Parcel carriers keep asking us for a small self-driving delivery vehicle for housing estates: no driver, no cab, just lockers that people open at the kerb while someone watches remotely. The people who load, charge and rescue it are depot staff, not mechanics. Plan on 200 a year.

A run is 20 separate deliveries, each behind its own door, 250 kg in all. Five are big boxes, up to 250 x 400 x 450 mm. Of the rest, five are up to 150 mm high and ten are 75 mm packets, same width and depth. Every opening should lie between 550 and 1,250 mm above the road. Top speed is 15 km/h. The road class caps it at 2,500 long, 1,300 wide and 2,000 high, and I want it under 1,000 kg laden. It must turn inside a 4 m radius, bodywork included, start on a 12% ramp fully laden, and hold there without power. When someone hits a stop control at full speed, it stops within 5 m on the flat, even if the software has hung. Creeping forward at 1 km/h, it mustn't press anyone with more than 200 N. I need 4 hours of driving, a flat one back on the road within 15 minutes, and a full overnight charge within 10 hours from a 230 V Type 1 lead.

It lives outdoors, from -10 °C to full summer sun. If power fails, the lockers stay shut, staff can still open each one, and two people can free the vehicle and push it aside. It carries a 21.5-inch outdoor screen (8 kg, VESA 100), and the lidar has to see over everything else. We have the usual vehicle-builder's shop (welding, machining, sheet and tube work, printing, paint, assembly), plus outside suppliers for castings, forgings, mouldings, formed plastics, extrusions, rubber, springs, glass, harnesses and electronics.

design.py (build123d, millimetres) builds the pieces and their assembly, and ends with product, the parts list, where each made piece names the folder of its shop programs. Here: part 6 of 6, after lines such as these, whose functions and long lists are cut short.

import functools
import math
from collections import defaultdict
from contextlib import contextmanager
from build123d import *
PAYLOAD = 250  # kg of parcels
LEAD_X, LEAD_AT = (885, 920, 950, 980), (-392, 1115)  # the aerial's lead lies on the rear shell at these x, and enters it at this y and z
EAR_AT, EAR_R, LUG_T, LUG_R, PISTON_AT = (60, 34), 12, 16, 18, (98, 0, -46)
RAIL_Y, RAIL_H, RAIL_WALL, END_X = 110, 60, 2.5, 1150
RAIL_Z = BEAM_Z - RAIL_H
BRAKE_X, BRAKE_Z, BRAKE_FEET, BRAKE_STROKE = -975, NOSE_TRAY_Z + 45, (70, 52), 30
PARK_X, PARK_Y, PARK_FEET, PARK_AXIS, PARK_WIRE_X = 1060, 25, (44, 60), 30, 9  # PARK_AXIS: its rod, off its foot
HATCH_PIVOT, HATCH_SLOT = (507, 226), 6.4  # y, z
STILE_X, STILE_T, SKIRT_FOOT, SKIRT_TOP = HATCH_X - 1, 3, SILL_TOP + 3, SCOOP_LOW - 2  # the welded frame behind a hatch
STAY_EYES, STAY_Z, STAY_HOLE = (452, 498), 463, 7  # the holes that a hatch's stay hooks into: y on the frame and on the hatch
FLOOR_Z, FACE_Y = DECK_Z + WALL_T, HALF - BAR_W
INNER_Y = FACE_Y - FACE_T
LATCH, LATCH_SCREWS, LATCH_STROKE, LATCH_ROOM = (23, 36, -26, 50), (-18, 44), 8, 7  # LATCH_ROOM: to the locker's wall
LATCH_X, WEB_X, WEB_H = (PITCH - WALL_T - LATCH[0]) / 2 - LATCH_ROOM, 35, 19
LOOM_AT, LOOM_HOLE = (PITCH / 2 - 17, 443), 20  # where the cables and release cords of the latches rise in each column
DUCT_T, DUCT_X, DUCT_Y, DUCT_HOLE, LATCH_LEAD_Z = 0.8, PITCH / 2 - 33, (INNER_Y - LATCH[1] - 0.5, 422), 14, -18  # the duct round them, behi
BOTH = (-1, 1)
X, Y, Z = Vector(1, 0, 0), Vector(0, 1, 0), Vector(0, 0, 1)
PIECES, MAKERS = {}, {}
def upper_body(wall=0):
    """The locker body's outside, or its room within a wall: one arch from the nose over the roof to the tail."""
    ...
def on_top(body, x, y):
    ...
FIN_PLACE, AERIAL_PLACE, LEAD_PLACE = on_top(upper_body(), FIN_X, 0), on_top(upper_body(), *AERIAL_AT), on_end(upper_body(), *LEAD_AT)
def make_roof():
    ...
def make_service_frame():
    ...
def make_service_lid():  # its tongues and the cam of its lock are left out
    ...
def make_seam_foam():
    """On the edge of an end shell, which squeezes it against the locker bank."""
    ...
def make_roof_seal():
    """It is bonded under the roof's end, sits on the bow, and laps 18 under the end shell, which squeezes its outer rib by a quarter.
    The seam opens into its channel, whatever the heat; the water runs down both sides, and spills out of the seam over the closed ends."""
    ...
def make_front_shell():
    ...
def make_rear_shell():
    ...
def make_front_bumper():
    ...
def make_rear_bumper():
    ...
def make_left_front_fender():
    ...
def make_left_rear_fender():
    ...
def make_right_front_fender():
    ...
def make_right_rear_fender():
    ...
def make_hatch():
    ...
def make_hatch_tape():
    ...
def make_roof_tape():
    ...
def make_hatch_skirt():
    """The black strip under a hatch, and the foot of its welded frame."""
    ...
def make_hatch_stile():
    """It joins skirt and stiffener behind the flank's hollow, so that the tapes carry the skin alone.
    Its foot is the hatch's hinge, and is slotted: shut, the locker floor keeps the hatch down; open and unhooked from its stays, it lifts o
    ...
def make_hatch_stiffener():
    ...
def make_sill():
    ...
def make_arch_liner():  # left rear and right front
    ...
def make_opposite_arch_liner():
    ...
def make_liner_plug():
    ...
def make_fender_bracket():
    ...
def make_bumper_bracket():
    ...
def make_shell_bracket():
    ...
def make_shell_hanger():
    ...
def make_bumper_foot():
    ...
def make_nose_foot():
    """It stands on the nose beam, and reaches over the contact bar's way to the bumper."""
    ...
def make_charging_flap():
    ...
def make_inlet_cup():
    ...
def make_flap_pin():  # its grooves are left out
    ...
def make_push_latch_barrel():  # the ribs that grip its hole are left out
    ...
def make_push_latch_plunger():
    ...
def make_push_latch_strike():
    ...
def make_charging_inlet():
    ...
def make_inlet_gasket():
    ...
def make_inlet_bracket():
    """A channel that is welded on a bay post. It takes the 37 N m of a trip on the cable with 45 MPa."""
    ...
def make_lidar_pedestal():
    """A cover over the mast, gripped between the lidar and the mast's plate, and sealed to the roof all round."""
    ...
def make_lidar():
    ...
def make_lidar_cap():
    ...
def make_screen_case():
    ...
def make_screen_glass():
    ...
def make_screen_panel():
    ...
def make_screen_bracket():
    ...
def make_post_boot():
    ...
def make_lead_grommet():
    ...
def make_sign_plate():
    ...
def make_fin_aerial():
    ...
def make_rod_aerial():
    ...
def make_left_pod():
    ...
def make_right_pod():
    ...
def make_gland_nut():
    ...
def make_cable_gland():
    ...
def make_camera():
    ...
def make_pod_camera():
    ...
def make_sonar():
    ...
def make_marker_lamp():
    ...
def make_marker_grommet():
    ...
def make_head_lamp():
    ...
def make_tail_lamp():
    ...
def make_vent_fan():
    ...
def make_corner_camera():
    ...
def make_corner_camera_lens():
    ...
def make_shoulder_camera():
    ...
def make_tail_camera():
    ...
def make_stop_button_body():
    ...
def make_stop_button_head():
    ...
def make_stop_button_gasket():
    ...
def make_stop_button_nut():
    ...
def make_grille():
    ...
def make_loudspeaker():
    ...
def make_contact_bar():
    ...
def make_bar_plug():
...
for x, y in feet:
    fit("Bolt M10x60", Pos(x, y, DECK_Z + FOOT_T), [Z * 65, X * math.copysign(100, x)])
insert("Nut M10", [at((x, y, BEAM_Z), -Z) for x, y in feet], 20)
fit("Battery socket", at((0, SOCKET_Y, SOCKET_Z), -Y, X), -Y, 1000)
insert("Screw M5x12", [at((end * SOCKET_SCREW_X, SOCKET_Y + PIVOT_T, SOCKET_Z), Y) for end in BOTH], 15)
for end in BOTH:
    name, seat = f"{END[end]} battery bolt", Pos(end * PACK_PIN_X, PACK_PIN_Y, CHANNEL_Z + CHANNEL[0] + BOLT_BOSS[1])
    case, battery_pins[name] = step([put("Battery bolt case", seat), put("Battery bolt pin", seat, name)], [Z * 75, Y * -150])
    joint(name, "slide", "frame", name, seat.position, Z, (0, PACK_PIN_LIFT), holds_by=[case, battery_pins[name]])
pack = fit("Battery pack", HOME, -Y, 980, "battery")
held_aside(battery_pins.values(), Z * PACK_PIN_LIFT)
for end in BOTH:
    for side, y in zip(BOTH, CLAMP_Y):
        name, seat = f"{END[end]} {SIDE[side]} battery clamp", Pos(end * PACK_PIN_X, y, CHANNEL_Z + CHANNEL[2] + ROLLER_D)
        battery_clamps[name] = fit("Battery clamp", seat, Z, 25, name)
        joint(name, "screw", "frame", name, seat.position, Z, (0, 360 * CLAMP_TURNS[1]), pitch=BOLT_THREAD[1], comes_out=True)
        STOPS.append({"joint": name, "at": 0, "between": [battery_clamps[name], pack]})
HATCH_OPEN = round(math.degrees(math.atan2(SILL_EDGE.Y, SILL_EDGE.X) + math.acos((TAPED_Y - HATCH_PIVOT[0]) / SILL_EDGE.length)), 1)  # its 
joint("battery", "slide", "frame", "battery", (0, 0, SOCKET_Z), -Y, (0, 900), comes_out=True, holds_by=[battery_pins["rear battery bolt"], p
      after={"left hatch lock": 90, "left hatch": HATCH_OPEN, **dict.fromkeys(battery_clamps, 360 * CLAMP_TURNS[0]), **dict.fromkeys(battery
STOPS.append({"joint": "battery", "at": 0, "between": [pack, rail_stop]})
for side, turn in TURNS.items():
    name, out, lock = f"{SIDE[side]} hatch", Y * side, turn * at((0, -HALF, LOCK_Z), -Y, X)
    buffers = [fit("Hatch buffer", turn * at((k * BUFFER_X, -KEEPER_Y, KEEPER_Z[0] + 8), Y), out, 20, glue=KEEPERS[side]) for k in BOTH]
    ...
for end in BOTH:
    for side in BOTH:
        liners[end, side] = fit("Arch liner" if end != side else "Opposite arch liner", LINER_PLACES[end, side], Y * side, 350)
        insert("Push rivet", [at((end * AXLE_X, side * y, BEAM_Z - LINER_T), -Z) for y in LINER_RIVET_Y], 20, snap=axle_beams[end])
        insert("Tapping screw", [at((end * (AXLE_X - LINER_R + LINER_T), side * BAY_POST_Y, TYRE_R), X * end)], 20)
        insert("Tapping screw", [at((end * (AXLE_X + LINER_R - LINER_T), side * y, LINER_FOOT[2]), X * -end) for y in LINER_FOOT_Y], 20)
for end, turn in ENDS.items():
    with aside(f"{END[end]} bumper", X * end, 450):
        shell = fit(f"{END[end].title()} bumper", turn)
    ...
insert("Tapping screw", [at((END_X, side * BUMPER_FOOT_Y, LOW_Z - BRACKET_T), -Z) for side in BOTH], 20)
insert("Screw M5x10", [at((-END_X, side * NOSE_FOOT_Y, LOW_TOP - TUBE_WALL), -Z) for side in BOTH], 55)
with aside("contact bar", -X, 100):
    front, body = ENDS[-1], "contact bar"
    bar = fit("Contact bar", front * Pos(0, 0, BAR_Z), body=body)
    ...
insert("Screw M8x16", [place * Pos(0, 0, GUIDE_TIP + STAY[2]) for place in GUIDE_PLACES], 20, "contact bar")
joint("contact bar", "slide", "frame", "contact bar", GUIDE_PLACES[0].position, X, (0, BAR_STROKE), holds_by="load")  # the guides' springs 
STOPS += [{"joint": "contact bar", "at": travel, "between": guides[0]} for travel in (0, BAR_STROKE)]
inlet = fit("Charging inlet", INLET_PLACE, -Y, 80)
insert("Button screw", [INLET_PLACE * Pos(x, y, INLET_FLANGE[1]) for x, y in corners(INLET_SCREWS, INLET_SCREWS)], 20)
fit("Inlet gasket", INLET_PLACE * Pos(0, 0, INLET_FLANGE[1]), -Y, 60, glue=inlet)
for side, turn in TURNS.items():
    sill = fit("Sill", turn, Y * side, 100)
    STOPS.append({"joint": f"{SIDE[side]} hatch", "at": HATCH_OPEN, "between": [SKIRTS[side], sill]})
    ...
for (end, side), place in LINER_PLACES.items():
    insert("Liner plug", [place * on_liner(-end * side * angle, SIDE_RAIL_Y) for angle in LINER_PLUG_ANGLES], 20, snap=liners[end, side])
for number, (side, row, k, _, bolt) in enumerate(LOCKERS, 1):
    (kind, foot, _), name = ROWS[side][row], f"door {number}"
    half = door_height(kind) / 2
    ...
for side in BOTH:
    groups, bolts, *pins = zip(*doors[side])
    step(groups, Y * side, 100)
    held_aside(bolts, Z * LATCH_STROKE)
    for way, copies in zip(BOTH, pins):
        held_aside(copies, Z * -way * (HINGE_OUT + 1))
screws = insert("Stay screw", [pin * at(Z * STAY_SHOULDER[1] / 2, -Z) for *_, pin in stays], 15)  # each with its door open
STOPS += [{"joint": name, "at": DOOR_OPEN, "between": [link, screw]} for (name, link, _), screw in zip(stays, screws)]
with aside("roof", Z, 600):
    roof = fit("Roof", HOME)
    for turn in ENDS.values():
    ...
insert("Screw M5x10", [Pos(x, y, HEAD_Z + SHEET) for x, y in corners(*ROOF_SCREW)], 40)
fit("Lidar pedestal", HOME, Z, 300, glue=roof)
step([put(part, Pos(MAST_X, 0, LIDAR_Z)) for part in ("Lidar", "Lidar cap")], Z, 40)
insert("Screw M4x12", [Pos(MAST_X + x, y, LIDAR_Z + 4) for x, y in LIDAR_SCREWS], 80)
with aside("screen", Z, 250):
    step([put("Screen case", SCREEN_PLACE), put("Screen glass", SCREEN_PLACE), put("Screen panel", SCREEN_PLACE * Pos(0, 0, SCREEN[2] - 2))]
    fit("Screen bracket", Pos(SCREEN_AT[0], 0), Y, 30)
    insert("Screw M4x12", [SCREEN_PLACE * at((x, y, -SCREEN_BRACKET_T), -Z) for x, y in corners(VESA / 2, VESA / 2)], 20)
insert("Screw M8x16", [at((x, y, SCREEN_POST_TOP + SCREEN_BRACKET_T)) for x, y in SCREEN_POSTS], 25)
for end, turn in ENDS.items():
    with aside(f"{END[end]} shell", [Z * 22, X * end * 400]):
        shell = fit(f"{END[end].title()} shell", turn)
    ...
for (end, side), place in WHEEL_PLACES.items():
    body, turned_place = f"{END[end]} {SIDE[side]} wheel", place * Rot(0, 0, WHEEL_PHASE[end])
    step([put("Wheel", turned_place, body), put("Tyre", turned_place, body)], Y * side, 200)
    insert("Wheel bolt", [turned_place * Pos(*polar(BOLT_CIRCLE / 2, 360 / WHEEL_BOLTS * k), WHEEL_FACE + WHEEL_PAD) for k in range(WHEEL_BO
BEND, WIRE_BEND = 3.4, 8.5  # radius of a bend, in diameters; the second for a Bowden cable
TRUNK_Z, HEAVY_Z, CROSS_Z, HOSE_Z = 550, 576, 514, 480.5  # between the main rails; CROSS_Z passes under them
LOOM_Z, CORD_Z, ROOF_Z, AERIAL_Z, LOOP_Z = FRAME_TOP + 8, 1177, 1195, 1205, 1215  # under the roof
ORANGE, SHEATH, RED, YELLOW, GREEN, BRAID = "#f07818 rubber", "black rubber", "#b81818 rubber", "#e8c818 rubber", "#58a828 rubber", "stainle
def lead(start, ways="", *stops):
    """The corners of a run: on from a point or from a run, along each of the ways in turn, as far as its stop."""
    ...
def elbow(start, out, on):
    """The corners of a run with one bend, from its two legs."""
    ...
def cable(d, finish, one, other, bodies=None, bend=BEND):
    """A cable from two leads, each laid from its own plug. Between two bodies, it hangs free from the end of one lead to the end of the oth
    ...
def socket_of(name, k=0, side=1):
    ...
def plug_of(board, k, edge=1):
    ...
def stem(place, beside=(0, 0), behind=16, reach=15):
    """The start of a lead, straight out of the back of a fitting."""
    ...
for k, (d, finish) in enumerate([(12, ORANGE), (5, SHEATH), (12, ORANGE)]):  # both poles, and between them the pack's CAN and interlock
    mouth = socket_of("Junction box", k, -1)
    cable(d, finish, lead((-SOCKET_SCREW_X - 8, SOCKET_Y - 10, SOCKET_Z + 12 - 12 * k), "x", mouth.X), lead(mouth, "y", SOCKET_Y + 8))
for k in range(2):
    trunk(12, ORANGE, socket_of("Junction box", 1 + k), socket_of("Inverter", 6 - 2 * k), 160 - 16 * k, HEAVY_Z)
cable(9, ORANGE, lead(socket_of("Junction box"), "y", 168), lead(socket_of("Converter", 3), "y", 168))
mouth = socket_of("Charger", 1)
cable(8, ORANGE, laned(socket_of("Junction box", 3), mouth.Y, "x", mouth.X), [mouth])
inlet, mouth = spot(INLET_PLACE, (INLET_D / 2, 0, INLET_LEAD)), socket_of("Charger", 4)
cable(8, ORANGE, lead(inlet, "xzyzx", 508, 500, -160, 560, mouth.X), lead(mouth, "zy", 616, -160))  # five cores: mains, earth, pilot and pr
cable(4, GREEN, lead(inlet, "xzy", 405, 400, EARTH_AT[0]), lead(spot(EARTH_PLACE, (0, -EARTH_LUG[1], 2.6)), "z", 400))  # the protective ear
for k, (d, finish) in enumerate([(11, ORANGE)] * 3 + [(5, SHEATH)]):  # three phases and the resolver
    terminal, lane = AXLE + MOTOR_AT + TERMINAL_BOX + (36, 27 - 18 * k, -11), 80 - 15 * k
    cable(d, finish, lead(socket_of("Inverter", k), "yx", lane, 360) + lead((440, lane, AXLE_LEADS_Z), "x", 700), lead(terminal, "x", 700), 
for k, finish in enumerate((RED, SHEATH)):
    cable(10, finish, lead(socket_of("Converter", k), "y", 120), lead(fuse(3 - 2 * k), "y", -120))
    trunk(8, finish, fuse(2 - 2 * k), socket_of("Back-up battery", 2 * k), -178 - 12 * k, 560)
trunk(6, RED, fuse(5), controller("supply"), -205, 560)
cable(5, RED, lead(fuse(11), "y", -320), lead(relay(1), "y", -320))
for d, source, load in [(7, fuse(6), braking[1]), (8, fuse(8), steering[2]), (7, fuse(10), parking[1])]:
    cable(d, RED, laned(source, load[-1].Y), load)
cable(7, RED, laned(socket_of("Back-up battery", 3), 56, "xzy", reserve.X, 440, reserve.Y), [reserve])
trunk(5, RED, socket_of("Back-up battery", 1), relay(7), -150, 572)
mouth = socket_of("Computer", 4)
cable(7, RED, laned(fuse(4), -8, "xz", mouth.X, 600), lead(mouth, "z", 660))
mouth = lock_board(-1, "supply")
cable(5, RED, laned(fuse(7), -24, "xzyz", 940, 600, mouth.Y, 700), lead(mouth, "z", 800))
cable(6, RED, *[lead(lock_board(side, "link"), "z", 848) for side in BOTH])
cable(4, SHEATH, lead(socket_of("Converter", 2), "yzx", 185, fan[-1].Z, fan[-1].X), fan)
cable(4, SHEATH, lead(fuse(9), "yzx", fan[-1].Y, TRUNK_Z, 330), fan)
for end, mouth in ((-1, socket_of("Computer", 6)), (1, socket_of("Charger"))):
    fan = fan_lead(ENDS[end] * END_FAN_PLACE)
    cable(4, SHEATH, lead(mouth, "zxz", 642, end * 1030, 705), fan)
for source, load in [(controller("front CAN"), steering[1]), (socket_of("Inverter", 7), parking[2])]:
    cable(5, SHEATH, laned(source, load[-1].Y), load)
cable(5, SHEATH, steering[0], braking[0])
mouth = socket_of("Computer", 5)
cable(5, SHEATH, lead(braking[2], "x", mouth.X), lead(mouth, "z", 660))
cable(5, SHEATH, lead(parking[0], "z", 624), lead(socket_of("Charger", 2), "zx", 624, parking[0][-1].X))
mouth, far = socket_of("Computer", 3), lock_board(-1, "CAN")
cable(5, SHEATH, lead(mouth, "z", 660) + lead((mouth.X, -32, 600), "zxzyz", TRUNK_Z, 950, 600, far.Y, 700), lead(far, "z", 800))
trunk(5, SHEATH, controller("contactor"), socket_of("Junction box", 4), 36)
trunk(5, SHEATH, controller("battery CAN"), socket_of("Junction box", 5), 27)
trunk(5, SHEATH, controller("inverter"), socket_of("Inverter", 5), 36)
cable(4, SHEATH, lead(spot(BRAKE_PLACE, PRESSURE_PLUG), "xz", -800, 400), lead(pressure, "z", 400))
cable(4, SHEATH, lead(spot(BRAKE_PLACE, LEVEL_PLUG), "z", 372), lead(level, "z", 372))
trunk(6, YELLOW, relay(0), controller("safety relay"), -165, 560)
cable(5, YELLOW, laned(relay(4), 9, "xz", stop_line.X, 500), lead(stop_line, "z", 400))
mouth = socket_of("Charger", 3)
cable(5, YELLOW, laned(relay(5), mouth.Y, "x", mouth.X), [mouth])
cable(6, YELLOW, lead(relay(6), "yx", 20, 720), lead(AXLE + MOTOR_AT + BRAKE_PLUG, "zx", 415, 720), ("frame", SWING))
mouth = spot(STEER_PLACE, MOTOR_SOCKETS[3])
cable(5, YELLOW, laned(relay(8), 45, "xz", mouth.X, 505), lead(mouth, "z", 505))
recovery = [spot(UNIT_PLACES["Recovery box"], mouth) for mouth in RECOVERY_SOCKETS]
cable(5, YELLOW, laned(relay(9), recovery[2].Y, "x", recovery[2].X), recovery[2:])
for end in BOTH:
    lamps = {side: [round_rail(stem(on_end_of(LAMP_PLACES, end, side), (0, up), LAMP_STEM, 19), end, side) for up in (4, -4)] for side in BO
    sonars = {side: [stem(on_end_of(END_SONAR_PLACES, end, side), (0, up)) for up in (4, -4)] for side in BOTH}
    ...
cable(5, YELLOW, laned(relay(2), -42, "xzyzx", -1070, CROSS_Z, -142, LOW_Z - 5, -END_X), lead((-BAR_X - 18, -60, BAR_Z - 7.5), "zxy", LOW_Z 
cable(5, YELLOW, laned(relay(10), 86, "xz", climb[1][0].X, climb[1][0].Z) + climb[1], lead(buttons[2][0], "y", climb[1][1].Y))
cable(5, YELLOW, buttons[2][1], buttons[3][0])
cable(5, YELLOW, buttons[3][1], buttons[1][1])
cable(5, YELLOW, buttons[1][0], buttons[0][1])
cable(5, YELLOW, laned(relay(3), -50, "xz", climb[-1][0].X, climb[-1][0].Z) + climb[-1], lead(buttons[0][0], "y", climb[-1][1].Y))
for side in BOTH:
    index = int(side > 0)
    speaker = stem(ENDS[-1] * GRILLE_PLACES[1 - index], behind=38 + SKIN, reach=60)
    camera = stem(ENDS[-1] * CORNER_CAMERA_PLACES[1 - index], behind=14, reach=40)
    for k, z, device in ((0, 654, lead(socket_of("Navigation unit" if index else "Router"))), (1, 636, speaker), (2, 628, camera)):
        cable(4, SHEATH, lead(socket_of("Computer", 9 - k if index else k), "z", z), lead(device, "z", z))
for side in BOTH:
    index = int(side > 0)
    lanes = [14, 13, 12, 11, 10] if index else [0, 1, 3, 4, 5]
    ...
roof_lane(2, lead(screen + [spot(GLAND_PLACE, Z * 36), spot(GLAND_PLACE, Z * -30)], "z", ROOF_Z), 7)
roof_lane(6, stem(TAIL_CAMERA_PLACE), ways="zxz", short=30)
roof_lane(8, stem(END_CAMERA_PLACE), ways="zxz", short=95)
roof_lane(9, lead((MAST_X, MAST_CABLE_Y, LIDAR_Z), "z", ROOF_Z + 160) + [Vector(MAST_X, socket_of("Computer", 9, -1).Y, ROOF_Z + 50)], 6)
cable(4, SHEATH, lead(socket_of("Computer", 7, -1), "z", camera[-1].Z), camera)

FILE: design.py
# ---- Aerials
foot = spot(AERIAL_PLACE, Z * 9) + (7.5, 0, 7)
outside = [foot, foot + X * 28, *[spot(on_top(upper_body(), x, LEAD_AT[0]), Z * 3) for x in LEAD_X], spot(LEAD_PLACE, Z * 26)]
for mouth, aerial in [(socket_of("Router", 0, -1), lead(outside + [spot(LEAD_PLACE, Z * -24)], "xz", 935, AERIAL_Z)),
                      (socket_of("Router", 1, -1), lead(stem(FIN_PLACE, (0, -4), 14), "z", AERIAL_Z)), (socket_of("Navigation unit", 0, -1), lead(stem(FIN_PLACE, (0, 4), 14), "z", AERIAL_Z))]:
    cable(4, SHEATH, lead(mouth, "zx", AERIAL_Z, aerial[-1].X), aerial)

# ---- Latches: up the ducts, through the grommets and over the ceiling, the cables down to the lock boards and the cords to the release box
def from_latch(latch, beside, behind):
    """Out of the back of a latch and into the duct of its column."""
    x, y = LOOM_AT[0] - LATCH_X + beside, INNER_Y - LOOM_AT[1] + behind
    return [spot(latch, (x, depth, LATCH_LEAD_Z)) for depth in (LATCH[1], y)]


for side, row, k, latch, _ in LOCKERS:
    board, plug = (-1, 4 - k) if side < 0 else (-1, 9 - k) if row == 2 else (1, 8 - 2 * k + row)
    mouth, level = plug_of(LOCK_BOARD_PLACES[board], plug), LOOM_Z + 4 * row
    cable(3.2, SHEATH, lead(from_latch(latch, -2.5, 3.4 * (1 - row)), "zy", level, mouth.Y), lead(mouth, "z", level))
    mouth, level = socket_of("Release box", 15 + k if side < 0 else 3 * k + row, -1), CORD_Z + 4 * row
    cable(2.5, BRAID, lead(from_latch(latch, 2.5, 2.7 * (2 - row)), "zy", level, mouth.Y), lead(mouth, "z", level), bend=WIRE_BEND)

# ---- Brake hoses and parking cables. A front hose arches over its tie rod, a rear one loops back from under its main rail to the axle, and the parking cables hang in a bight
for side in BOTH:
    front, rear = (spot(BRAKE_PLACE, (MASTER_PORTS[end][0], side * MASTER_PORTS[end][1], 0)) for end in BOTH)
    pistons = {end: spot(WHEEL_PLACES[end, side], PISTON_AT) for end in BOTH}
    cable(7, BRAID, lead(front, "yzxyz", side * 60, 290, -655, side * 130, 315), elbow(pistons[-1], Y * -side * 34, (3, 0, 30)), ("frame", f"{SIDE[side]} knuckle"))
    hose_clips = [Vector(x, side * RAIL_Y, z) for x, z in ((620, HOSE_Z), (700, RAIL_Z - 10), (820, RAIL_Z - 10))]
    cable(7, BRAID, lead(rear, "yzx", side * 78, HOSE_Z, 560) + hose_clips, lead(pistons[1] + (-8, 0, 4), "yxyx", side * 335, 840, side * 125, 865), ("frame", SWING))
    yoke = spot(PARK_PLACE, (-side * PARK_WIRE_X, YOKE_Y, PARK_AXIS))
    anchor = Vector(yoke.X, ANCHOR_Y, yoke.Z)
    cable(3, BRAID, [yoke, yoke - Y * 5], [anchor, anchor + Y * 5], ("parking rod", "parking rod"))  # the bare wire; it runs on inside the sheath
    down, back = ((40, 30, -70), (28, 18, -16)) if side < 0 else ((0, 30, -85), (28, -18, 0))
    cable(7, SHEATH, elbow(anchor, Y * -88, down), elbow(pistons[1] + (8, 0, -4), Y * -side * 37, back), ("frame", SWING), WIRE_BEND)

# ---- The cords of the recovery handle
mouth, far = recovery[0], spot(PARK_PLACE, PARKING_RELEASE)
cable(5, BRAID, lead(mouth, "z", 780) + [Vector(far.X, far.Y + 46, 640)], lead(far, "y", far.Y + 46), bend=WIRE_BEND)
mouth, (back, stop, lever) = recovery[1], (spot(MOTOR_PLACE, (RELEASE_X, 0, y)) for y in (*RELEASE_STOP, RELEASE_LEVER - 5))
cable(5, BRAID, lead(lead(mouth, "z", 780) + [Vector(mouth.X, 150, 640)], "z", 440), lead(back, "yx", 150, 785), ("frame", SWING), WIRE_BEND)
cable(2, BRAID, [stop, stop + Y * 5], [lever, lever - Y * 5], (SWING, SWING))

# ---- The stays of the hatches: wire rope 2, with a snap hook at each end. They hang in a loop, and are taut as the skirt reaches the sill. Hooks and ferrules are left out
open_eye = Vector(0, STAY_EYES[1] - HATCH_PIVOT[0], STAY_Z - HATCH_PIVOT[1]).rotate(Axis.X, -HATCH_OPEN) + (0, *HATCH_PIVOT)
loop_z = STAY_Z - ((open_eye - (0, STAY_EYES[0], STAY_Z)).length - STAY_EYES[1] + STAY_EYES[0]) / 2
for end in BOTH:
    for side in BOTH:
        fixed, moving = (lead((end * STILE_X, side * y, STAY_Z), "xz", end * (STILE_X + 8), z) for y, z in zip(STAY_EYES, (loop_z, loop_z + 20)))
        cable(2, BRAID, lead(fixed, "yz", side * STAY_EYES[1], loop_z + 10), moving, ("frame", f"{SIDE[side]} hatch"))


if __name__ == "__main__":
    assembly = Compound(children=[
        *[place * make_roof() for place in PLACES["Roof"]],  # Roof
        *[place * make_seam_foam() for place in PLACES["Seam foam"]],  # Seam foam
        *[place * make_roof_seal() for place in PLACES["Roof seal"]],  # Roof seal
        *[place * make_front_shell() for place in PLACES["Front shell"]],  # Front shell
        *[place * make_rear_shell() for place in PLACES["Rear shell"]],  # Rear shell
        *[place * make_front_bumper() for place in PLACES["Front bumper"]],  # Front bumper
        *[place * make_rear_bumper() for place in PLACES["Rear bumper"]],  # Rear bumper
        *[place * make_left_front_fender() for place in PLACES["Left front fender"]],  # Left front fender
        *[place * make_left_rear_fender() for place in PLACES["Left rear fender"]],  # Left rear fender
        *[place * make_right_front_fender() for place in PLACES["Right front fender"]],  # Right front fender
        *[place * make_right_rear_fender() for place in PLACES["Right rear fender"]],  # Right rear fender
        *[place * make_hatch() for place in PLACES["Hatch"]],  # Hatch
        *[place * make_hatch_tape() for place in PLACES["Hatch tape"]],  # Hatch tape
        *[place * make_roof_tape() for place in PLACES["Roof tape"]],  # Roof tape
        *[place * make_service_frame() for place in PLACES["Service frame"]],  # Service frame
        *[place * make_service_lid() for place in PLACES["Service lid"]],  # Service lid
        *[place * make_hatch_skirt() for place in PLACES["Hatch skirt"]],  # Hatch skirt
        *[place * make_hatch_stile() for place in PLACES["Hatch stile"]],  # Hatch stile
        *[place * make_hatch_stiffener() for place in PLACES["Hatch stiffener"]],  # Hatch stiffener
        *[place * make_sill() for place in PLACES["Sill"]],  # Sill

        *[place * make_arch_liner() for place in PLACES["Arch liner"]],  # Arch liner
        *[place * make_opposite_arch_liner() for place in PLACES["Opposite arch liner"]],  # Opposite arch liner
        *[place * make_liner_plug() for place in PLACES["Liner plug"]],  # Liner plug
        *[place * make_fender_bracket() for place in PLACES["Fender bracket"]],  # Fender bracket
        *[place * make_bumper_bracket() for place in PLACES["Bumper bracket"]],  # Bumper bracket
        *[place * make_shell_bracket() for place in PLACES["Shell bracket"]],  # Shell bracket
        *[place * make_shell_hanger() for place in PLACES["Shell hanger"]],  # Shell hanger
        *[place * make_bumper_foot() for place in PLACES["Bumper foot"]],  # Bumper foot
        *[place * make_nose_foot() for place in PLACES["Nose foot"]],  # Nose foot
        *[place * make_charging_flap() for place in PLACES["Charging flap"]],  # Charging flap
        *[place * make_inlet_cup() for place in PLACES["Inlet cup"]],  # Inlet cup
        *[place * make_flap_pin() for place in PLACES["Flap pin"]],  # Flap pin
        *[place * make_push_latch_barrel() for place in PLACES["Push latch barrel"]],  # Push latch barrel
        *[place * make_push_latch_plunger() for place in PLACES["Push latch plunger"]],  # Push latch plunger
        *[place * make_push_latch_strike() for place in PLACES["Push latch strike"]],  # Push latch strike
        *[place * make_charging_inlet() for place in PLACES["Charging inlet"]],  # Charging inlet
        *[place * make_inlet_gasket() for place in PLACES["Inlet gasket"]],  # Inlet gasket
        *[place * make_inlet_bracket() for place in PLACES["Inlet bracket"]],  # Inlet bracket
        *[place * make_lidar_pedestal() for place in PLACES["Lidar pedestal"]],  # Lidar pedestal
        *[place * make_lidar() for place in PLACES["Lidar"]],  # Lidar
        *[place * make_lidar_cap() for place in PLACES["Lidar cap"]],  # Lidar cap
        *[place * make_screen_case() for place in PLACES["Screen case"]],  # Screen case
        *[place * make_screen_glass() for place in PLACES["Screen glass"]],  # Screen glass
        *[place * make_screen_panel() for place in PLACES["Screen panel"]],  # Screen panel
        *[place * make_screen_bracket() for place in PLACES["Screen bracket"]],  # Screen bracket
        *[place * make_post_boot() for place in PLACES["Post boot"]],  # Post boot
        *[place * make_lead_grommet() for place in PLACES["Lead grommet"]],  # Lead grommet
        *[place * make_sign_plate() for place in PLACES["Sign plate"]],  # Sign plate
        *[place * make_fin_aerial() for place in PLACES["Fin aerial"]],  # Fin aerial
        *[place * make_rod_aerial() for place in PLACES["Rod aerial"]],  # Rod aerial
        *[place * make_left_pod() for place in PLACES["Left pod"]],  # Left pod
        *[place * make_right_pod() for place in PLACES["Right pod"]],  # Right pod
        *[place * make_gland_nut() for place in PLACES["Gland nut"]],  # Gland nut
        *[place * make_cable_gland() for place in PLACES["Cable gland"]],  # Cable gland
        *[place * make_camera() for place in PLACES["Camera"]],  # Camera
        *[place * make_pod_camera() for place in PLACES["Pod camera"]],  # Pod camera
        *[place * make_sonar() for place in PLACES["Sonar"]],  # Sonar
        *[place * make_marker_lamp() for place in PLACES["Marker lamp"]],  # Marker lamp
        *[place * make_marker_grommet() for place in PLACES["Marker grommet"]],  # Marker grommet
        *[place * make_head_lamp() for place in PLACES["Head lamp"]],  # Head lamp
        *[place * make_tail_lamp() for place in PLACES["Tail lamp"]],  # Tail lamp
        *[place * make_vent_fan() for place in PLACES["Vent fan"]],  # Vent fan
        *[place * make_corner_camera() for place in PLACES["Corner camera"]],  # Corner camera
        *[place * make_corner_camera_lens() for place in PLACES["Corner camera lens"]],  # Corner camera lens
        *[place * make_shoulder_camera() for place in PLACES["Shoulder camera"]],  # Shoulder camera
        *[place * make_tail_camera() for place in PLACES["Tail camera"]],  # Tail camera
        *[place * make_stop_button_body() for place in PLACES["Stop button body"]],  # Stop button body
        *[place * make_stop_button_head() for place in PLACES["Stop button head"]],  # Stop button head
        *[place * make_stop_button_gasket() for place in PLACES["Stop button gasket"]],  # Stop button gasket
        *[place * make_stop_button_nut() for place in PLACES["Stop button nut"]],  # Stop button nut
        *[place * make_grille() for place in PLACES["Grille"]],  # Grille
        *[place * make_loudspeaker() for place in PLACES["Loudspeaker"]],  # Loudspeaker
        *[place * make_contact_bar() for place in PLACES["Contact bar"]],  # Contact bar
        *[place * make_bar_plug() for place in PLACES["Bar plug"]],  # Bar plug
        *[place * make_contact_strip() for place in PLACES["Contact strip"]],  # Contact strip
        *[place * make_bar_stay() for place in PLACES["Bar stay"]],  # Bar stay
        *[place * make_guide_case() for place in PLACES["Guide case"]],  # Guide case
        *[place * make_guide_rod() for place in PLACES["Guide rod"]],  # Guide rod
        *[place * make_wheel() for place in PLACES["Wheel"]],  # Wheel
        *[place * make_tyre() for place in PLACES["Tyre"]],  # Tyre
        *[place * make_wheel_bolt() for place in PLACES["Wheel bolt"]],  # Wheel bolt
        *[place * make_brake_disc() for place in PLACES["Brake disc"]],  # Brake disc
        *[place * make_caliper() for place in PLACES["Caliper"]],  # Caliper
        *[place * make_bolt_m10x80() for place in PLACES["Bolt M10x80"]],  # Bolt M10x80
        *[place * make_bolt_m10x60() for place in PLACES["Bolt M10x60"]],  # Bolt M10x60
        *[place * make_bolt_m10x20() for place in PLACES["Bolt M10x20"]],  # Bolt M10x20
        *[place * make_screw_m10x30() for place in PLACES["Screw M10x30"]],  # Screw M10x30
        *[place * make_screw_m8x25() for place in PLACES["Screw M8x25"]],  # Screw M8x25
        *[place * make_screw_m6x20() for place in PLACES["Screw M6x20"]],  # Screw M6x20
        *[place * make_screw_m8x16() for place in PLACES["Screw M8x16"]],  # Screw M8x16
        *[place * make_screw_m5x10() for place in PLACES["Screw M5x10"]],  # Screw M5x10
        *[place * make_screw_m5x12() for place in PLACES["Screw M5x12"]],  # Screw M5x12
        *[place * make_button_screw() for place in PLACES["Button screw"]],  # Button screw
        *[place * make_screw_m4x12() for place in PLACES["Screw M4x12"]],  # Screw M4x12
        *[place * make_screw_m4x10() for place in PLACES["Screw M4x10"]],  # Screw M4x10
        *[place * make_screw_m3x6() for place in PLACES["Screw M3x6"]],  # Screw M3x6
        *[place * make_tapping_screw() for place in PLACES["Tapping screw"]],  # Tapping screw
        *[place * make_push_rivet() for place in PLACES["Push rivet"]],  # Push rivet
        *[place * make_clinch_nut() for place in PLACES["Clinch nut"]],  # Clinch nut
        *[place * make_standoff() for place in PLACES["Standoff"]],  # Standoff
        *[place * make_nut_m10() for place in PLACES["Nut M10"]],  # Nut M10
        *[place * make_nut_m12() for place in PLACES["Nut M12"]],  # Nut M12
        *[place * make_main_rail() for place in PLACES["Main rail"]],  # Main rail
        *[place * make_deck_beam() for place in PLACES["Deck beam"]],  # Deck beam
        *[place * make_axle_beam() for place in PLACES["Axle beam"]],  # Axle beam
        *[place * make_side_rail() for place in PLACES["Side rail"]],  # Side rail
        *[place * make_crush_tube() for place in PLACES["Crush tube"]],  # Crush tube
        *[place * make_upper_end_beam() for place in PLACES["Upper end beam"]],  # Upper end beam
        *[place * make_lower_end_beam() for place in PLACES["Lower end beam"]],  # Lower end beam
        *[place * make_nose_beam() for place in PLACES["Nose beam"]],  # Nose beam
        *[place * make_tow_eye() for place in PLACES["Tow eye"]],  # Tow eye
        *[place * make_liner_bracket() for place in PLACES["Liner bracket"]],  # Liner bracket
        *[place * make_lower_rail() for place in PLACES["Lower rail"]],  # Lower rail
        *[place * make_post() for place in PLACES["Post"]],  # Post
        *[place * make_bay_post() for place in PLACES["Bay post"]],  # Bay post
        *[place * make_bay_beam() for place in PLACES["Bay beam"]],  # Bay beam
        *[place * make_sill_tube() for place in PLACES["Sill tube"]],  # Sill tube
        *[place * make_bearer() for place in PLACES["Bearer"]],  # Bearer
        *[place * make_battery_rail() for place in PLACES["Battery rail"]],  # Battery rail
        *[place * make_rail_ramp() for place in PLACES["Rail ramp"]],  # Rail ramp
        *[place * make_bolt_boss() for place in PLACES["Bolt boss"]],  # Bolt boss
        *[place * make_rail_stop() for place in PLACES["Rail stop"]],  # Rail stop
        *[place * make_bay_floor() for place in PLACES["Bay floor"]],  # Bay floor
        *[place * make_bay_wall() for place in PLACES["Bay wall"]],  # Bay wall
        *[place * make_edge_trim() for place in PLACES["Edge trim"]],  # Edge trim
        *[place * make_power_tray() for place in PLACES["Power tray"]],  # Power tray
        *[place * make_control_tray() for place in PLACES["Control tray"]],  # Control tray
        *[place * make_tray_runner() for place in PLACES["Tray runner"]],  # Tray runner
        *[place * make_runner_stub() for place in PLACES["Runner stub"]],  # Runner stub
        *[place * make_stay_eye() for place in PLACES["Stay eye"]],  # Stay eye
        *[place * make_tray_stop() for place in PLACES["Tray stop"]],  # Tray stop
        *[place * make_nose_tray() for place in PLACES["Nose tray"]],  # Nose tray
        *[place * make_steering_plate() for place in PLACES["Steering plate"]],  # Steering plate
        *[place * make_parking_plate() for place in PLACES["Parking plate"]],  # Parking plate
        *[place * make_cable_anchor() for place in PLACES["Cable anchor"]],  # Cable anchor
        *[place * make_pivot_bracket() for place in PLACES["Pivot bracket"]],  # Pivot bracket
        *[place * make_hatch_lug() for place in PLACES["Hatch lug"]],  # Hatch lug
        *[place * make_hatch_keeper() for place in PLACES["Hatch keeper"]],  # Hatch keeper
        *[place * make_hatch_buffer() for place in PLACES["Hatch buffer"]],  # Hatch buffer
        *[place * make_socket_bracket() for place in PLACES["Socket bracket"]],  # Socket bracket
        *[place * make_bush_sleeve() for place in PLACES["Bush sleeve"]],  # Bush sleeve
        *[place * make_bush() for place in PLACES["Bush"]],  # Bush
        *[place * make_bush_tube() for place in PLACES["Bush tube"]],  # Bush tube
        *[place * make_lower_wishbone() for place in PLACES["Lower wishbone"]],  # Lower wishbone
        *[place * make_upper_wishbone() for place in PLACES["Upper wishbone"]],  # Upper wishbone
        *[place * make_ball_joint_socket() for place in PLACES["Ball joint socket"]],  # Ball joint socket
        *[place * make_ball_joint_stud() for place in PLACES["Ball joint stud"]],  # Ball joint stud
        *[place * make_left_knuckle() for place in PLACES["Left knuckle"]],  # Left knuckle
        *[place * make_right_knuckle() for place in PLACES["Right knuckle"]],  # Right knuckle
        *[place * make_wheel_bearing_outer() for place in PLACES["Wheel bearing outer"]],  # Wheel bearing outer
        *[place * make_wheel_bearing_inner() for place in PLACES["Wheel bearing inner"]],  # Wheel bearing inner
        *[place * make_circlip() for place in PLACES["Circlip"]],  # Circlip
        *[place * make_front_hub() for place in PLACES["Front hub"]],  # Front hub
        *[place * make_hub_nut() for place in PLACES["Hub nut"]],  # Hub nut
        *[place * make_front_damper_body() for place in PLACES["Front damper body"]],  # Front damper body
        *[place * make_front_damper_rod() for place in PLACES["Front damper rod"]],  # Front damper rod
        *[place * make_front_spring() for place in PLACES["Front spring"]],  # Front spring
        *[place * make_rear_damper_body() for place in PLACES["Rear damper body"]],  # Rear damper body
        *[place * make_rear_damper_rod() for place in PLACES["Rear damper rod"]],  # Rear damper rod
        *[place * make_rear_spring() for place in PLACES["Rear spring"]],  # Rear spring
        *[place * make_rear_damper_ball() for place in PLACES["Rear damper ball"]],  # Rear damper ball
        *[place * make_steering_gear_case() for place in PLACES["Steering gear case"]],  # Steering gear case
        *[place * make_steering_rack() for place in PLACES["Steering rack"]],  # Steering rack
        *[place * make_steering_pinion() for place in PLACES["Steering pinion"]],  # Steering pinion
        *[place * make_tie_rod() for place in PLACES["Tie rod"]],  # Tie rod
        *[place * make_tie_rod_stud() for place in PLACES["Tie rod stud"]],  # Tie rod stud
        *[place * make_steering_bellows() for place in PLACES["Steering bellows"]],  # Steering bellows
        *[place * make_universal_joint() for place in PLACES["Universal joint"]],  # Universal joint
        *[place * make_steering_motor() for place in PLACES["Steering motor"]],  # Steering motor
        *[place * make_steering_shaft() for place in PLACES["Steering shaft"]],  # Steering shaft
        *[place * make_brake_actuator() for place in PLACES["Brake actuator"]],  # Brake actuator
        *[place * make_brake_push_rod() for place in PLACES["Brake push rod"]],  # Brake push rod
        *[place * make_master_cylinder() for place in PLACES["Master cylinder"]],  # Master cylinder
        *[place * make_brake_reservoir() for place in PLACES["Brake reservoir"]],  # Brake reservoir
        *[place * make_parking_actuator() for place in PLACES["Parking actuator"]],  # Parking actuator
        *[place * make_parking_rod() for place in PLACES["Parking rod"]],  # Parking rod
        *[place * make_trailing_arm() for place in PLACES["Trailing arm"]],  # Trailing arm
        *[place * make_torsion_tube() for place in PLACES["Torsion tube"]],  # Torsion tube
        *[place * make_axle_nose() for place in PLACES["Axle nose"]],  # Axle nose
        *[place * make_nose_bush() for place in PLACES["Nose bush"]],  # Nose bush
        *[place * make_nose_ball() for place in PLACES["Nose ball"]],  # Nose ball
        *[place * make_panhard_rod() for place in PLACES["Panhard rod"]],  # Panhard rod
        *[place * make_panhard_ball() for place in PLACES["Panhard ball"]],  # Panhard ball
        *[place * make_stabiliser_bar() for place in PLACES["Stabiliser bar"]],  # Stabiliser bar
        *[place * make_stabiliser_plate() for place in PLACES["Stabiliser plate"]],  # Stabiliser plate
        *[place * make_stabiliser_stub() for place in PLACES["Stabiliser stub"]],  # Stabiliser stub
        *[place * make_stabiliser_pad() for place in PLACES["Stabiliser pad"]],  # Stabiliser pad
        *[place * make_stabiliser_cap() for place in PLACES["Stabiliser cap"]],  # Stabiliser cap
        *[place * make_axle_saddle() for place in PLACES["Axle saddle"]],  # Axle saddle
        *[place * make_axle_housing() for place in PLACES["Axle housing"]],  # Axle housing
        *[place * make_axle_bearing() for place in PLACES["Axle bearing"]],  # Axle bearing
        *[place * make_gear_bearing() for place in PLACES["Gear bearing"]],  # Gear bearing
        *[place * make_left_half_shaft() for place in PLACES["Left half shaft"]],  # Left half shaft
        *[place * make_right_half_shaft() for place in PLACES["Right half shaft"]],  # Right half shaft
        *[place * make_differential() for place in PLACES["Differential"]],  # Differential
        *[place * make_layshaft() for place in PLACES["Layshaft"]],  # Layshaft
        *[place * make_motor_case() for place in PLACES["Motor case"]],  # Motor case
        *[place * make_motor_stator() for place in PLACES["Motor stator"]],  # Motor stator
        *[place * make_motor_rotor() for place in PLACES["Motor rotor"]],  # Motor rotor
        *[place * make_motor_brake() for place in PLACES["Motor brake"]],  # Motor brake
        *[place * make_motor_brake_disc() for place in PLACES["Motor brake disc"]],  # Motor brake disc
        *[place * make_battery_pack() for place in PLACES["Battery pack"]],  # Battery pack
        *[place * make_battery_socket() for place in PLACES["Battery socket"]],  # Battery socket
        *[place * make_battery_bolt_case() for place in PLACES["Battery bolt case"]],  # Battery bolt case
        *[place * make_battery_bolt_pin() for place in PLACES["Battery bolt pin"]],  # Battery bolt pin
        *[place * make_battery_clamp() for place in PLACES["Battery clamp"]],  # Battery clamp
        *[place * make_lock_barrel() for place in PLACES["Lock barrel"]],  # Lock barrel
        *[place * make_lock_plug() for place in PLACES["Lock plug"]],  # Lock plug
        *[place * make_lock_cam() for place in PLACES["Lock cam"]],  # Lock cam
        *[place * make_lock_nut() for place in PLACES["Lock nut"]],  # Lock nut
        *[place * make_pivot_screw() for place in PLACES["Pivot screw"]],  # Pivot screw
        *[place * make_earth_lug() for place in PLACES["Earth lug"]],  # Earth lug
        *[place * make_junction_box() for place in PLACES["Junction box"]],  # Junction box
        *[place * make_converter() for place in PLACES["Converter"]],  # Converter
        *[place * make_inverter() for place in PLACES["Inverter"]],  # Inverter
        *[place * make_back_up_battery() for place in PLACES["Back-up battery"]],  # Back-up battery
        *[place * make_fuse_box() for place in PLACES["Fuse box"]],  # Fuse box
        *[place * make_safety_relay() for place in PLACES["Safety relay"]],  # Safety relay
        *[place * make_release_box() for place in PLACES["Release box"]],  # Release box
        *[place * make_recovery_box() for place in PLACES["Recovery box"]],  # Recovery box
        *[place * make_recovery_handle() for place in PLACES["Recovery handle"]],  # Recovery handle
        *[place * make_charger() for place in PLACES["Charger"]],  # Charger
        *[place * make_computer() for place in PLACES["Computer"]],  # Computer
        *[place * make_router() for place in PLACES["Router"]],  # Router
        *[place * make_navigation_unit() for place in PLACES["Navigation unit"]],  # Navigation unit
        *[place * make_controller_board() for place in PLACES["Controller board"]],  # Controller board
        *[place * make_lock_board() for place in PLACES["Lock board"]],  # Lock board
        *[place * make_controller_cover() for place in PLACES["Controller cover"]],  # Controller cover
        *[place * make_cover_gasket() for place in PLACES["Cover gasket"]],  # Cover gasket
        *[place * make_cable_entry() for place in PLACES["Cable entry"]],  # Cable entry
        *[place * make_locker_floor() for place in PLACES["Locker floor"]],  # Locker floor
        *[place * make_locker_ceiling() for place in PLACES["Locker ceiling"]],  # Locker ceiling
        *[place * make_locker_spine() for place in PLACES["Locker spine"]],  # Locker spine
        *[place * make_end_wall() for place in PLACES["End wall"]],  # End wall
        *[place * make_divider() for place in PLACES["Divider"]],  # Divider
        *[place * make_shelf() for place in PLACES["Shelf"]],  # Shelf
        *[place * make_left_duct() for place in PLACES["Left duct"]],  # Left duct
        *[place * make_right_duct() for place in PLACES["Right duct"]],  # Right duct
        *[place * make_left_face_frame() for place in PLACES["Left face frame"]],  # Left face frame
        *[place * make_right_face_frame() for place in PLACES["Right face frame"]],  # Right face frame
        *[place * make_long_bar() for place in PLACES["Long bar"]],  # Long bar
        *[place * make_mullion() for place in PLACES["Mullion"]],  # Mullion
        *[place * make_transom() for place in PLACES["Transom"]],  # Transom
        *[place * make_tall_door() for place in PLACES["Tall door"]],  # Tall door
        *[place * make_middle_door() for place in PLACES["Middle door"]],  # Middle door
        *[place * make_small_door() for place in PLACES["Small door"]],  # Small door
        *[place * make_door_hook() for place in PLACES["Door hook"]],  # Door hook
        *[place * make_hinge_plate() for place in PLACES["Hinge plate"]],  # Hinge plate
        *[place * make_door_stay() for place in PLACES["Door stay"]],  # Door stay
        *[place * make_door_lug() for place in PLACES["Door lug"]],  # Door lug
        *[place * make_frame_lug() for place in PLACES["Frame lug"]],  # Frame lug
        *[place * make_stay_screw() for place in PLACES["Stay screw"]],  # Stay screw
        *[place * make_tall_seal() for place in PLACES["Tall seal"]],  # Tall seal
        *[place * make_middle_seal() for place in PLACES["Middle seal"]],  # Middle seal

        *[place * make_small_seal() for place in PLACES["Small seal"]],  # Small seal
        *[place * make_door_bush() for place in PLACES["Door bush"]],  # Door bush
        *[place * make_hinge_pin() for place in PLACES["Hinge pin"]],  # Hinge pin
        *[place * make_latch() for place in PLACES["Latch"]],  # Latch
        *[place * make_latch_bolt() for place in PLACES["Latch bolt"]],  # Latch bolt
        *[place * make_grommet() for place in PLACES["Grommet"]],  # Grommet
        *[place * make_pillar() for place in PLACES["Pillar"]],  # Pillar
        *[place * make_pillar_foot() for place in PLACES["Pillar foot"]],  # Pillar foot
        *[place * make_shell_peg() for place in PLACES["Shell peg"]],  # Shell peg
        *[place * make_end_rail() for place in PLACES["End rail"]],  # End rail
        *[place * make_end_bow() for place in PLACES["End bow"]],  # End bow
        *[place * make_cant_rail() for place in PLACES["Cant rail"]],  # Cant rail
        *[place * make_mast_bow() for place in PLACES["Mast bow"]],  # Mast bow
        *[place * make_mast() for place in PLACES["Mast"]],  # Mast
        *[place * make_mast_plate() for place in PLACES["Mast plate"]],  # Mast plate
        *[place * make_screen_post() for place in PLACES["Screen post"]],  # Screen post
        *[place * make_roof_lug() for place in PLACES["Roof lug"]],  # Roof lug
        *[place * make_roof_bow() for place in PLACES["Roof bow"]],  # Roof bow
        *[place * make_cant_strip() for place in PLACES["Cant strip"]],  # Cant strip
        *[place * make_computer_panel() for place in PLACES["Computer panel"]],  # Computer panel
        *[place * make_lock_panel() for place in PLACES["Lock panel"]],  # Lock panel
    ])

    WHEELS = [f"{END[end]} {SIDE[side]} wheel" for end, side in WHEEL_PLACES]
    product = {
        "name": "Autonomous parcel-locker delivery robot",
        "yearly": 200,
        "pieces": PIECES,
        "bodies": BODIES,
        "joins": JOINS,
        "joints": JOINTS,
        "stops": STOPS,
        "loops": LOOPS,
        "couples": COUPLES,
        "springs": SPRINGS,
        "bends": BENDS,
        "drives": DRIVES,
        "rolls": {"along": [-1, 0, 0], "wheels": [[name, f"Tyre-{k + 1}"] for k, name in enumerate(WHEELS)], "driven_by": "rear left wheel"},
        "tools": [{"on": "Locker floor-1", "at": [0, 0, FLOOR_Z], "payload_kg": PAYLOAD}],
        "carries": [{"on": ["Locker floor-1"], "newtons": 10 * PAYLOAD}],
        # Rails
        #   72 V, 200 A peak: battery pack, socket, two cables of 35 mm2, junction box. Behind its 200 A fuse, precharge and contactor: the inverter alone (2 x 35 mm2).
        #     Ahead of the contactor, each on a fuse of its own: the converter (23 A, fused 30 A, 4 mm2) and the charger (28 A, fused 40 A, 6 mm2).
        #     The charger takes 230 V 10 A from the inlet, whose earth pole has a lead of its own to the frame. In frost it first feeds the pack's heater, 7 A.
        #   12 V, 109 A: converter, 2 x 25 mm2, fuse box. A stop leaves it on. The back-up battery floats on it (2 x 16 mm2, 125 A), and takes the peaks.
        #     From the fuse box: steering motor 30 A, brake actuator 17 A, parking actuator 10 A, computer with what it feeds 20 A, controller 5 A,
        #     safety relay with the motor's brake 4 A, lock boards 3 A, a fan 0.4 A: 89 A in all.
        #     Brake actuator (25 A) and safety relay (5 A) each have a second supply, straight from the back-up battery, which outlasts a dead or shorted rail.
        # Drives
        #   Traction motor: inverter, 70 A rated and 200 A peak, by three phases of 25 mm2; its resolver has a screened cable of its own.
        #   Steering motor, brake actuator and parking actuator carry their drivers and sensors; the brake actuator reads the line pressure and the fluid level.
        #   Three CAN buses. Chassis: controller, steering, brake, computer. Power: pack, controller, inverter, parking actuator, charger.
        #     Lockers: computer, lock boards; a jumper ends it on the second.
        #   Latches: ten on each lock board, a transistor each, 0.8 A for 0.5 s, one at a time; a four-core cable carries motor and door switch.
        #   Service brake: master cylinder, two circuits, four hoses. Parking brake: two cables to the rear calipers.
        # Stop circuit
        #   The safety relay sends test pulses round a two-channel loop through the four stop buttons, and round another through the contact strip. It drops, and stays down until it is reset,
        #   if a loop opens or shorts, the controller's watchdog signal stops, the charger reports a plug in the inlet, or one of its supplies fails. Its four contacts at once open
        #   the contactor, take the inverter's enable away, take the steering motor's torque off (its worm holds the wheels as they stand), and open the brake actuator's stop line,
        #   on which that builds 3.6 MPa by itself: 1870 N at the front and 780 N at the rear, 3.5 m from 15 km/h laden, with no software and no bus.
        #   Empty, that asks a friction of 0.47 of the front tyres and 0.33 of the rear ones. The delayed contact lets the motor's spring brake fall in after 3 s, on a robot that stands;
        #   it does so at once only if the stop line reports no pressure within 0.3 s (7 m), or if both supplies are lost (6 m).
        #   The recovery key, held at back off, mutes the contact strip alone, and lets the robot creep in reverse. At push it drops the relay and lets the line pressure go;
        #   the handle beside it then frees spring brake and parking brake, and the robot is pushed, or drawn by its tow eye.
        # Sensors and signals
        #   Computer: lidar, screen, fifteen cameras, two loudspeakers, router and navigation unit, each fed over its own cable; aerials by coaxial leads.
        #   Controller: a line of four sonars at each end, the front lamps with the markers, and the tail, stop and indicator lamps.
        # Fans, each with its thermostat: two drive 90 m3/h through the bay, fed by converter and fuse box (260 W warm it by 9 K);
        #   one in the nose is fed by the computer, and one in the tail by the charger. These two draw in through their louvres, and the air leaves below.
        "cables": CABLES,
        "order": BENCHES[0],
        "show": [
            {"move": {"traction": 110, "steering": 480}, "seconds": 0.9},
            {"move": {"traction": 260, "steering": -480, "left front spring": 6, "right front spring": 6}, "seconds": 1.3},
            {"move": {"traction": 360, "steering": 0, "left front spring": 0, "right front spring": 0, "rear spring.tilt": -4, "rear spring.lean": 2, "brake": 20}, "seconds": 0.9},
            {"move": {"rear spring.tilt": 0, "rear spring.lean": 0, "brake": 0, "parking brake": BRAKE_STROKE, **{f"latch {k}": LATCH_STROKE for k in (2, 4, 13)}}, "seconds": 0.5},
            {"move": {"door 2": 100, "door 4": 100, "door 13": 100}, "seconds": 1.2},
            {"move": {"door 2": 0, "door 4": 0, "door 13": 0}, "seconds": 1},
            {"move": {"latch 2": 0, "latch 4": 0, "latch 13": 0, "parking brake": 0}, "seconds": 0.5},
        ],
        "spec": {"grams": 570000,
                 "size": [2495, None, 1730], "volts": 72, "watts": 5000, "mates": [["Screen bracket-1", "VESA 100"]]},
    }
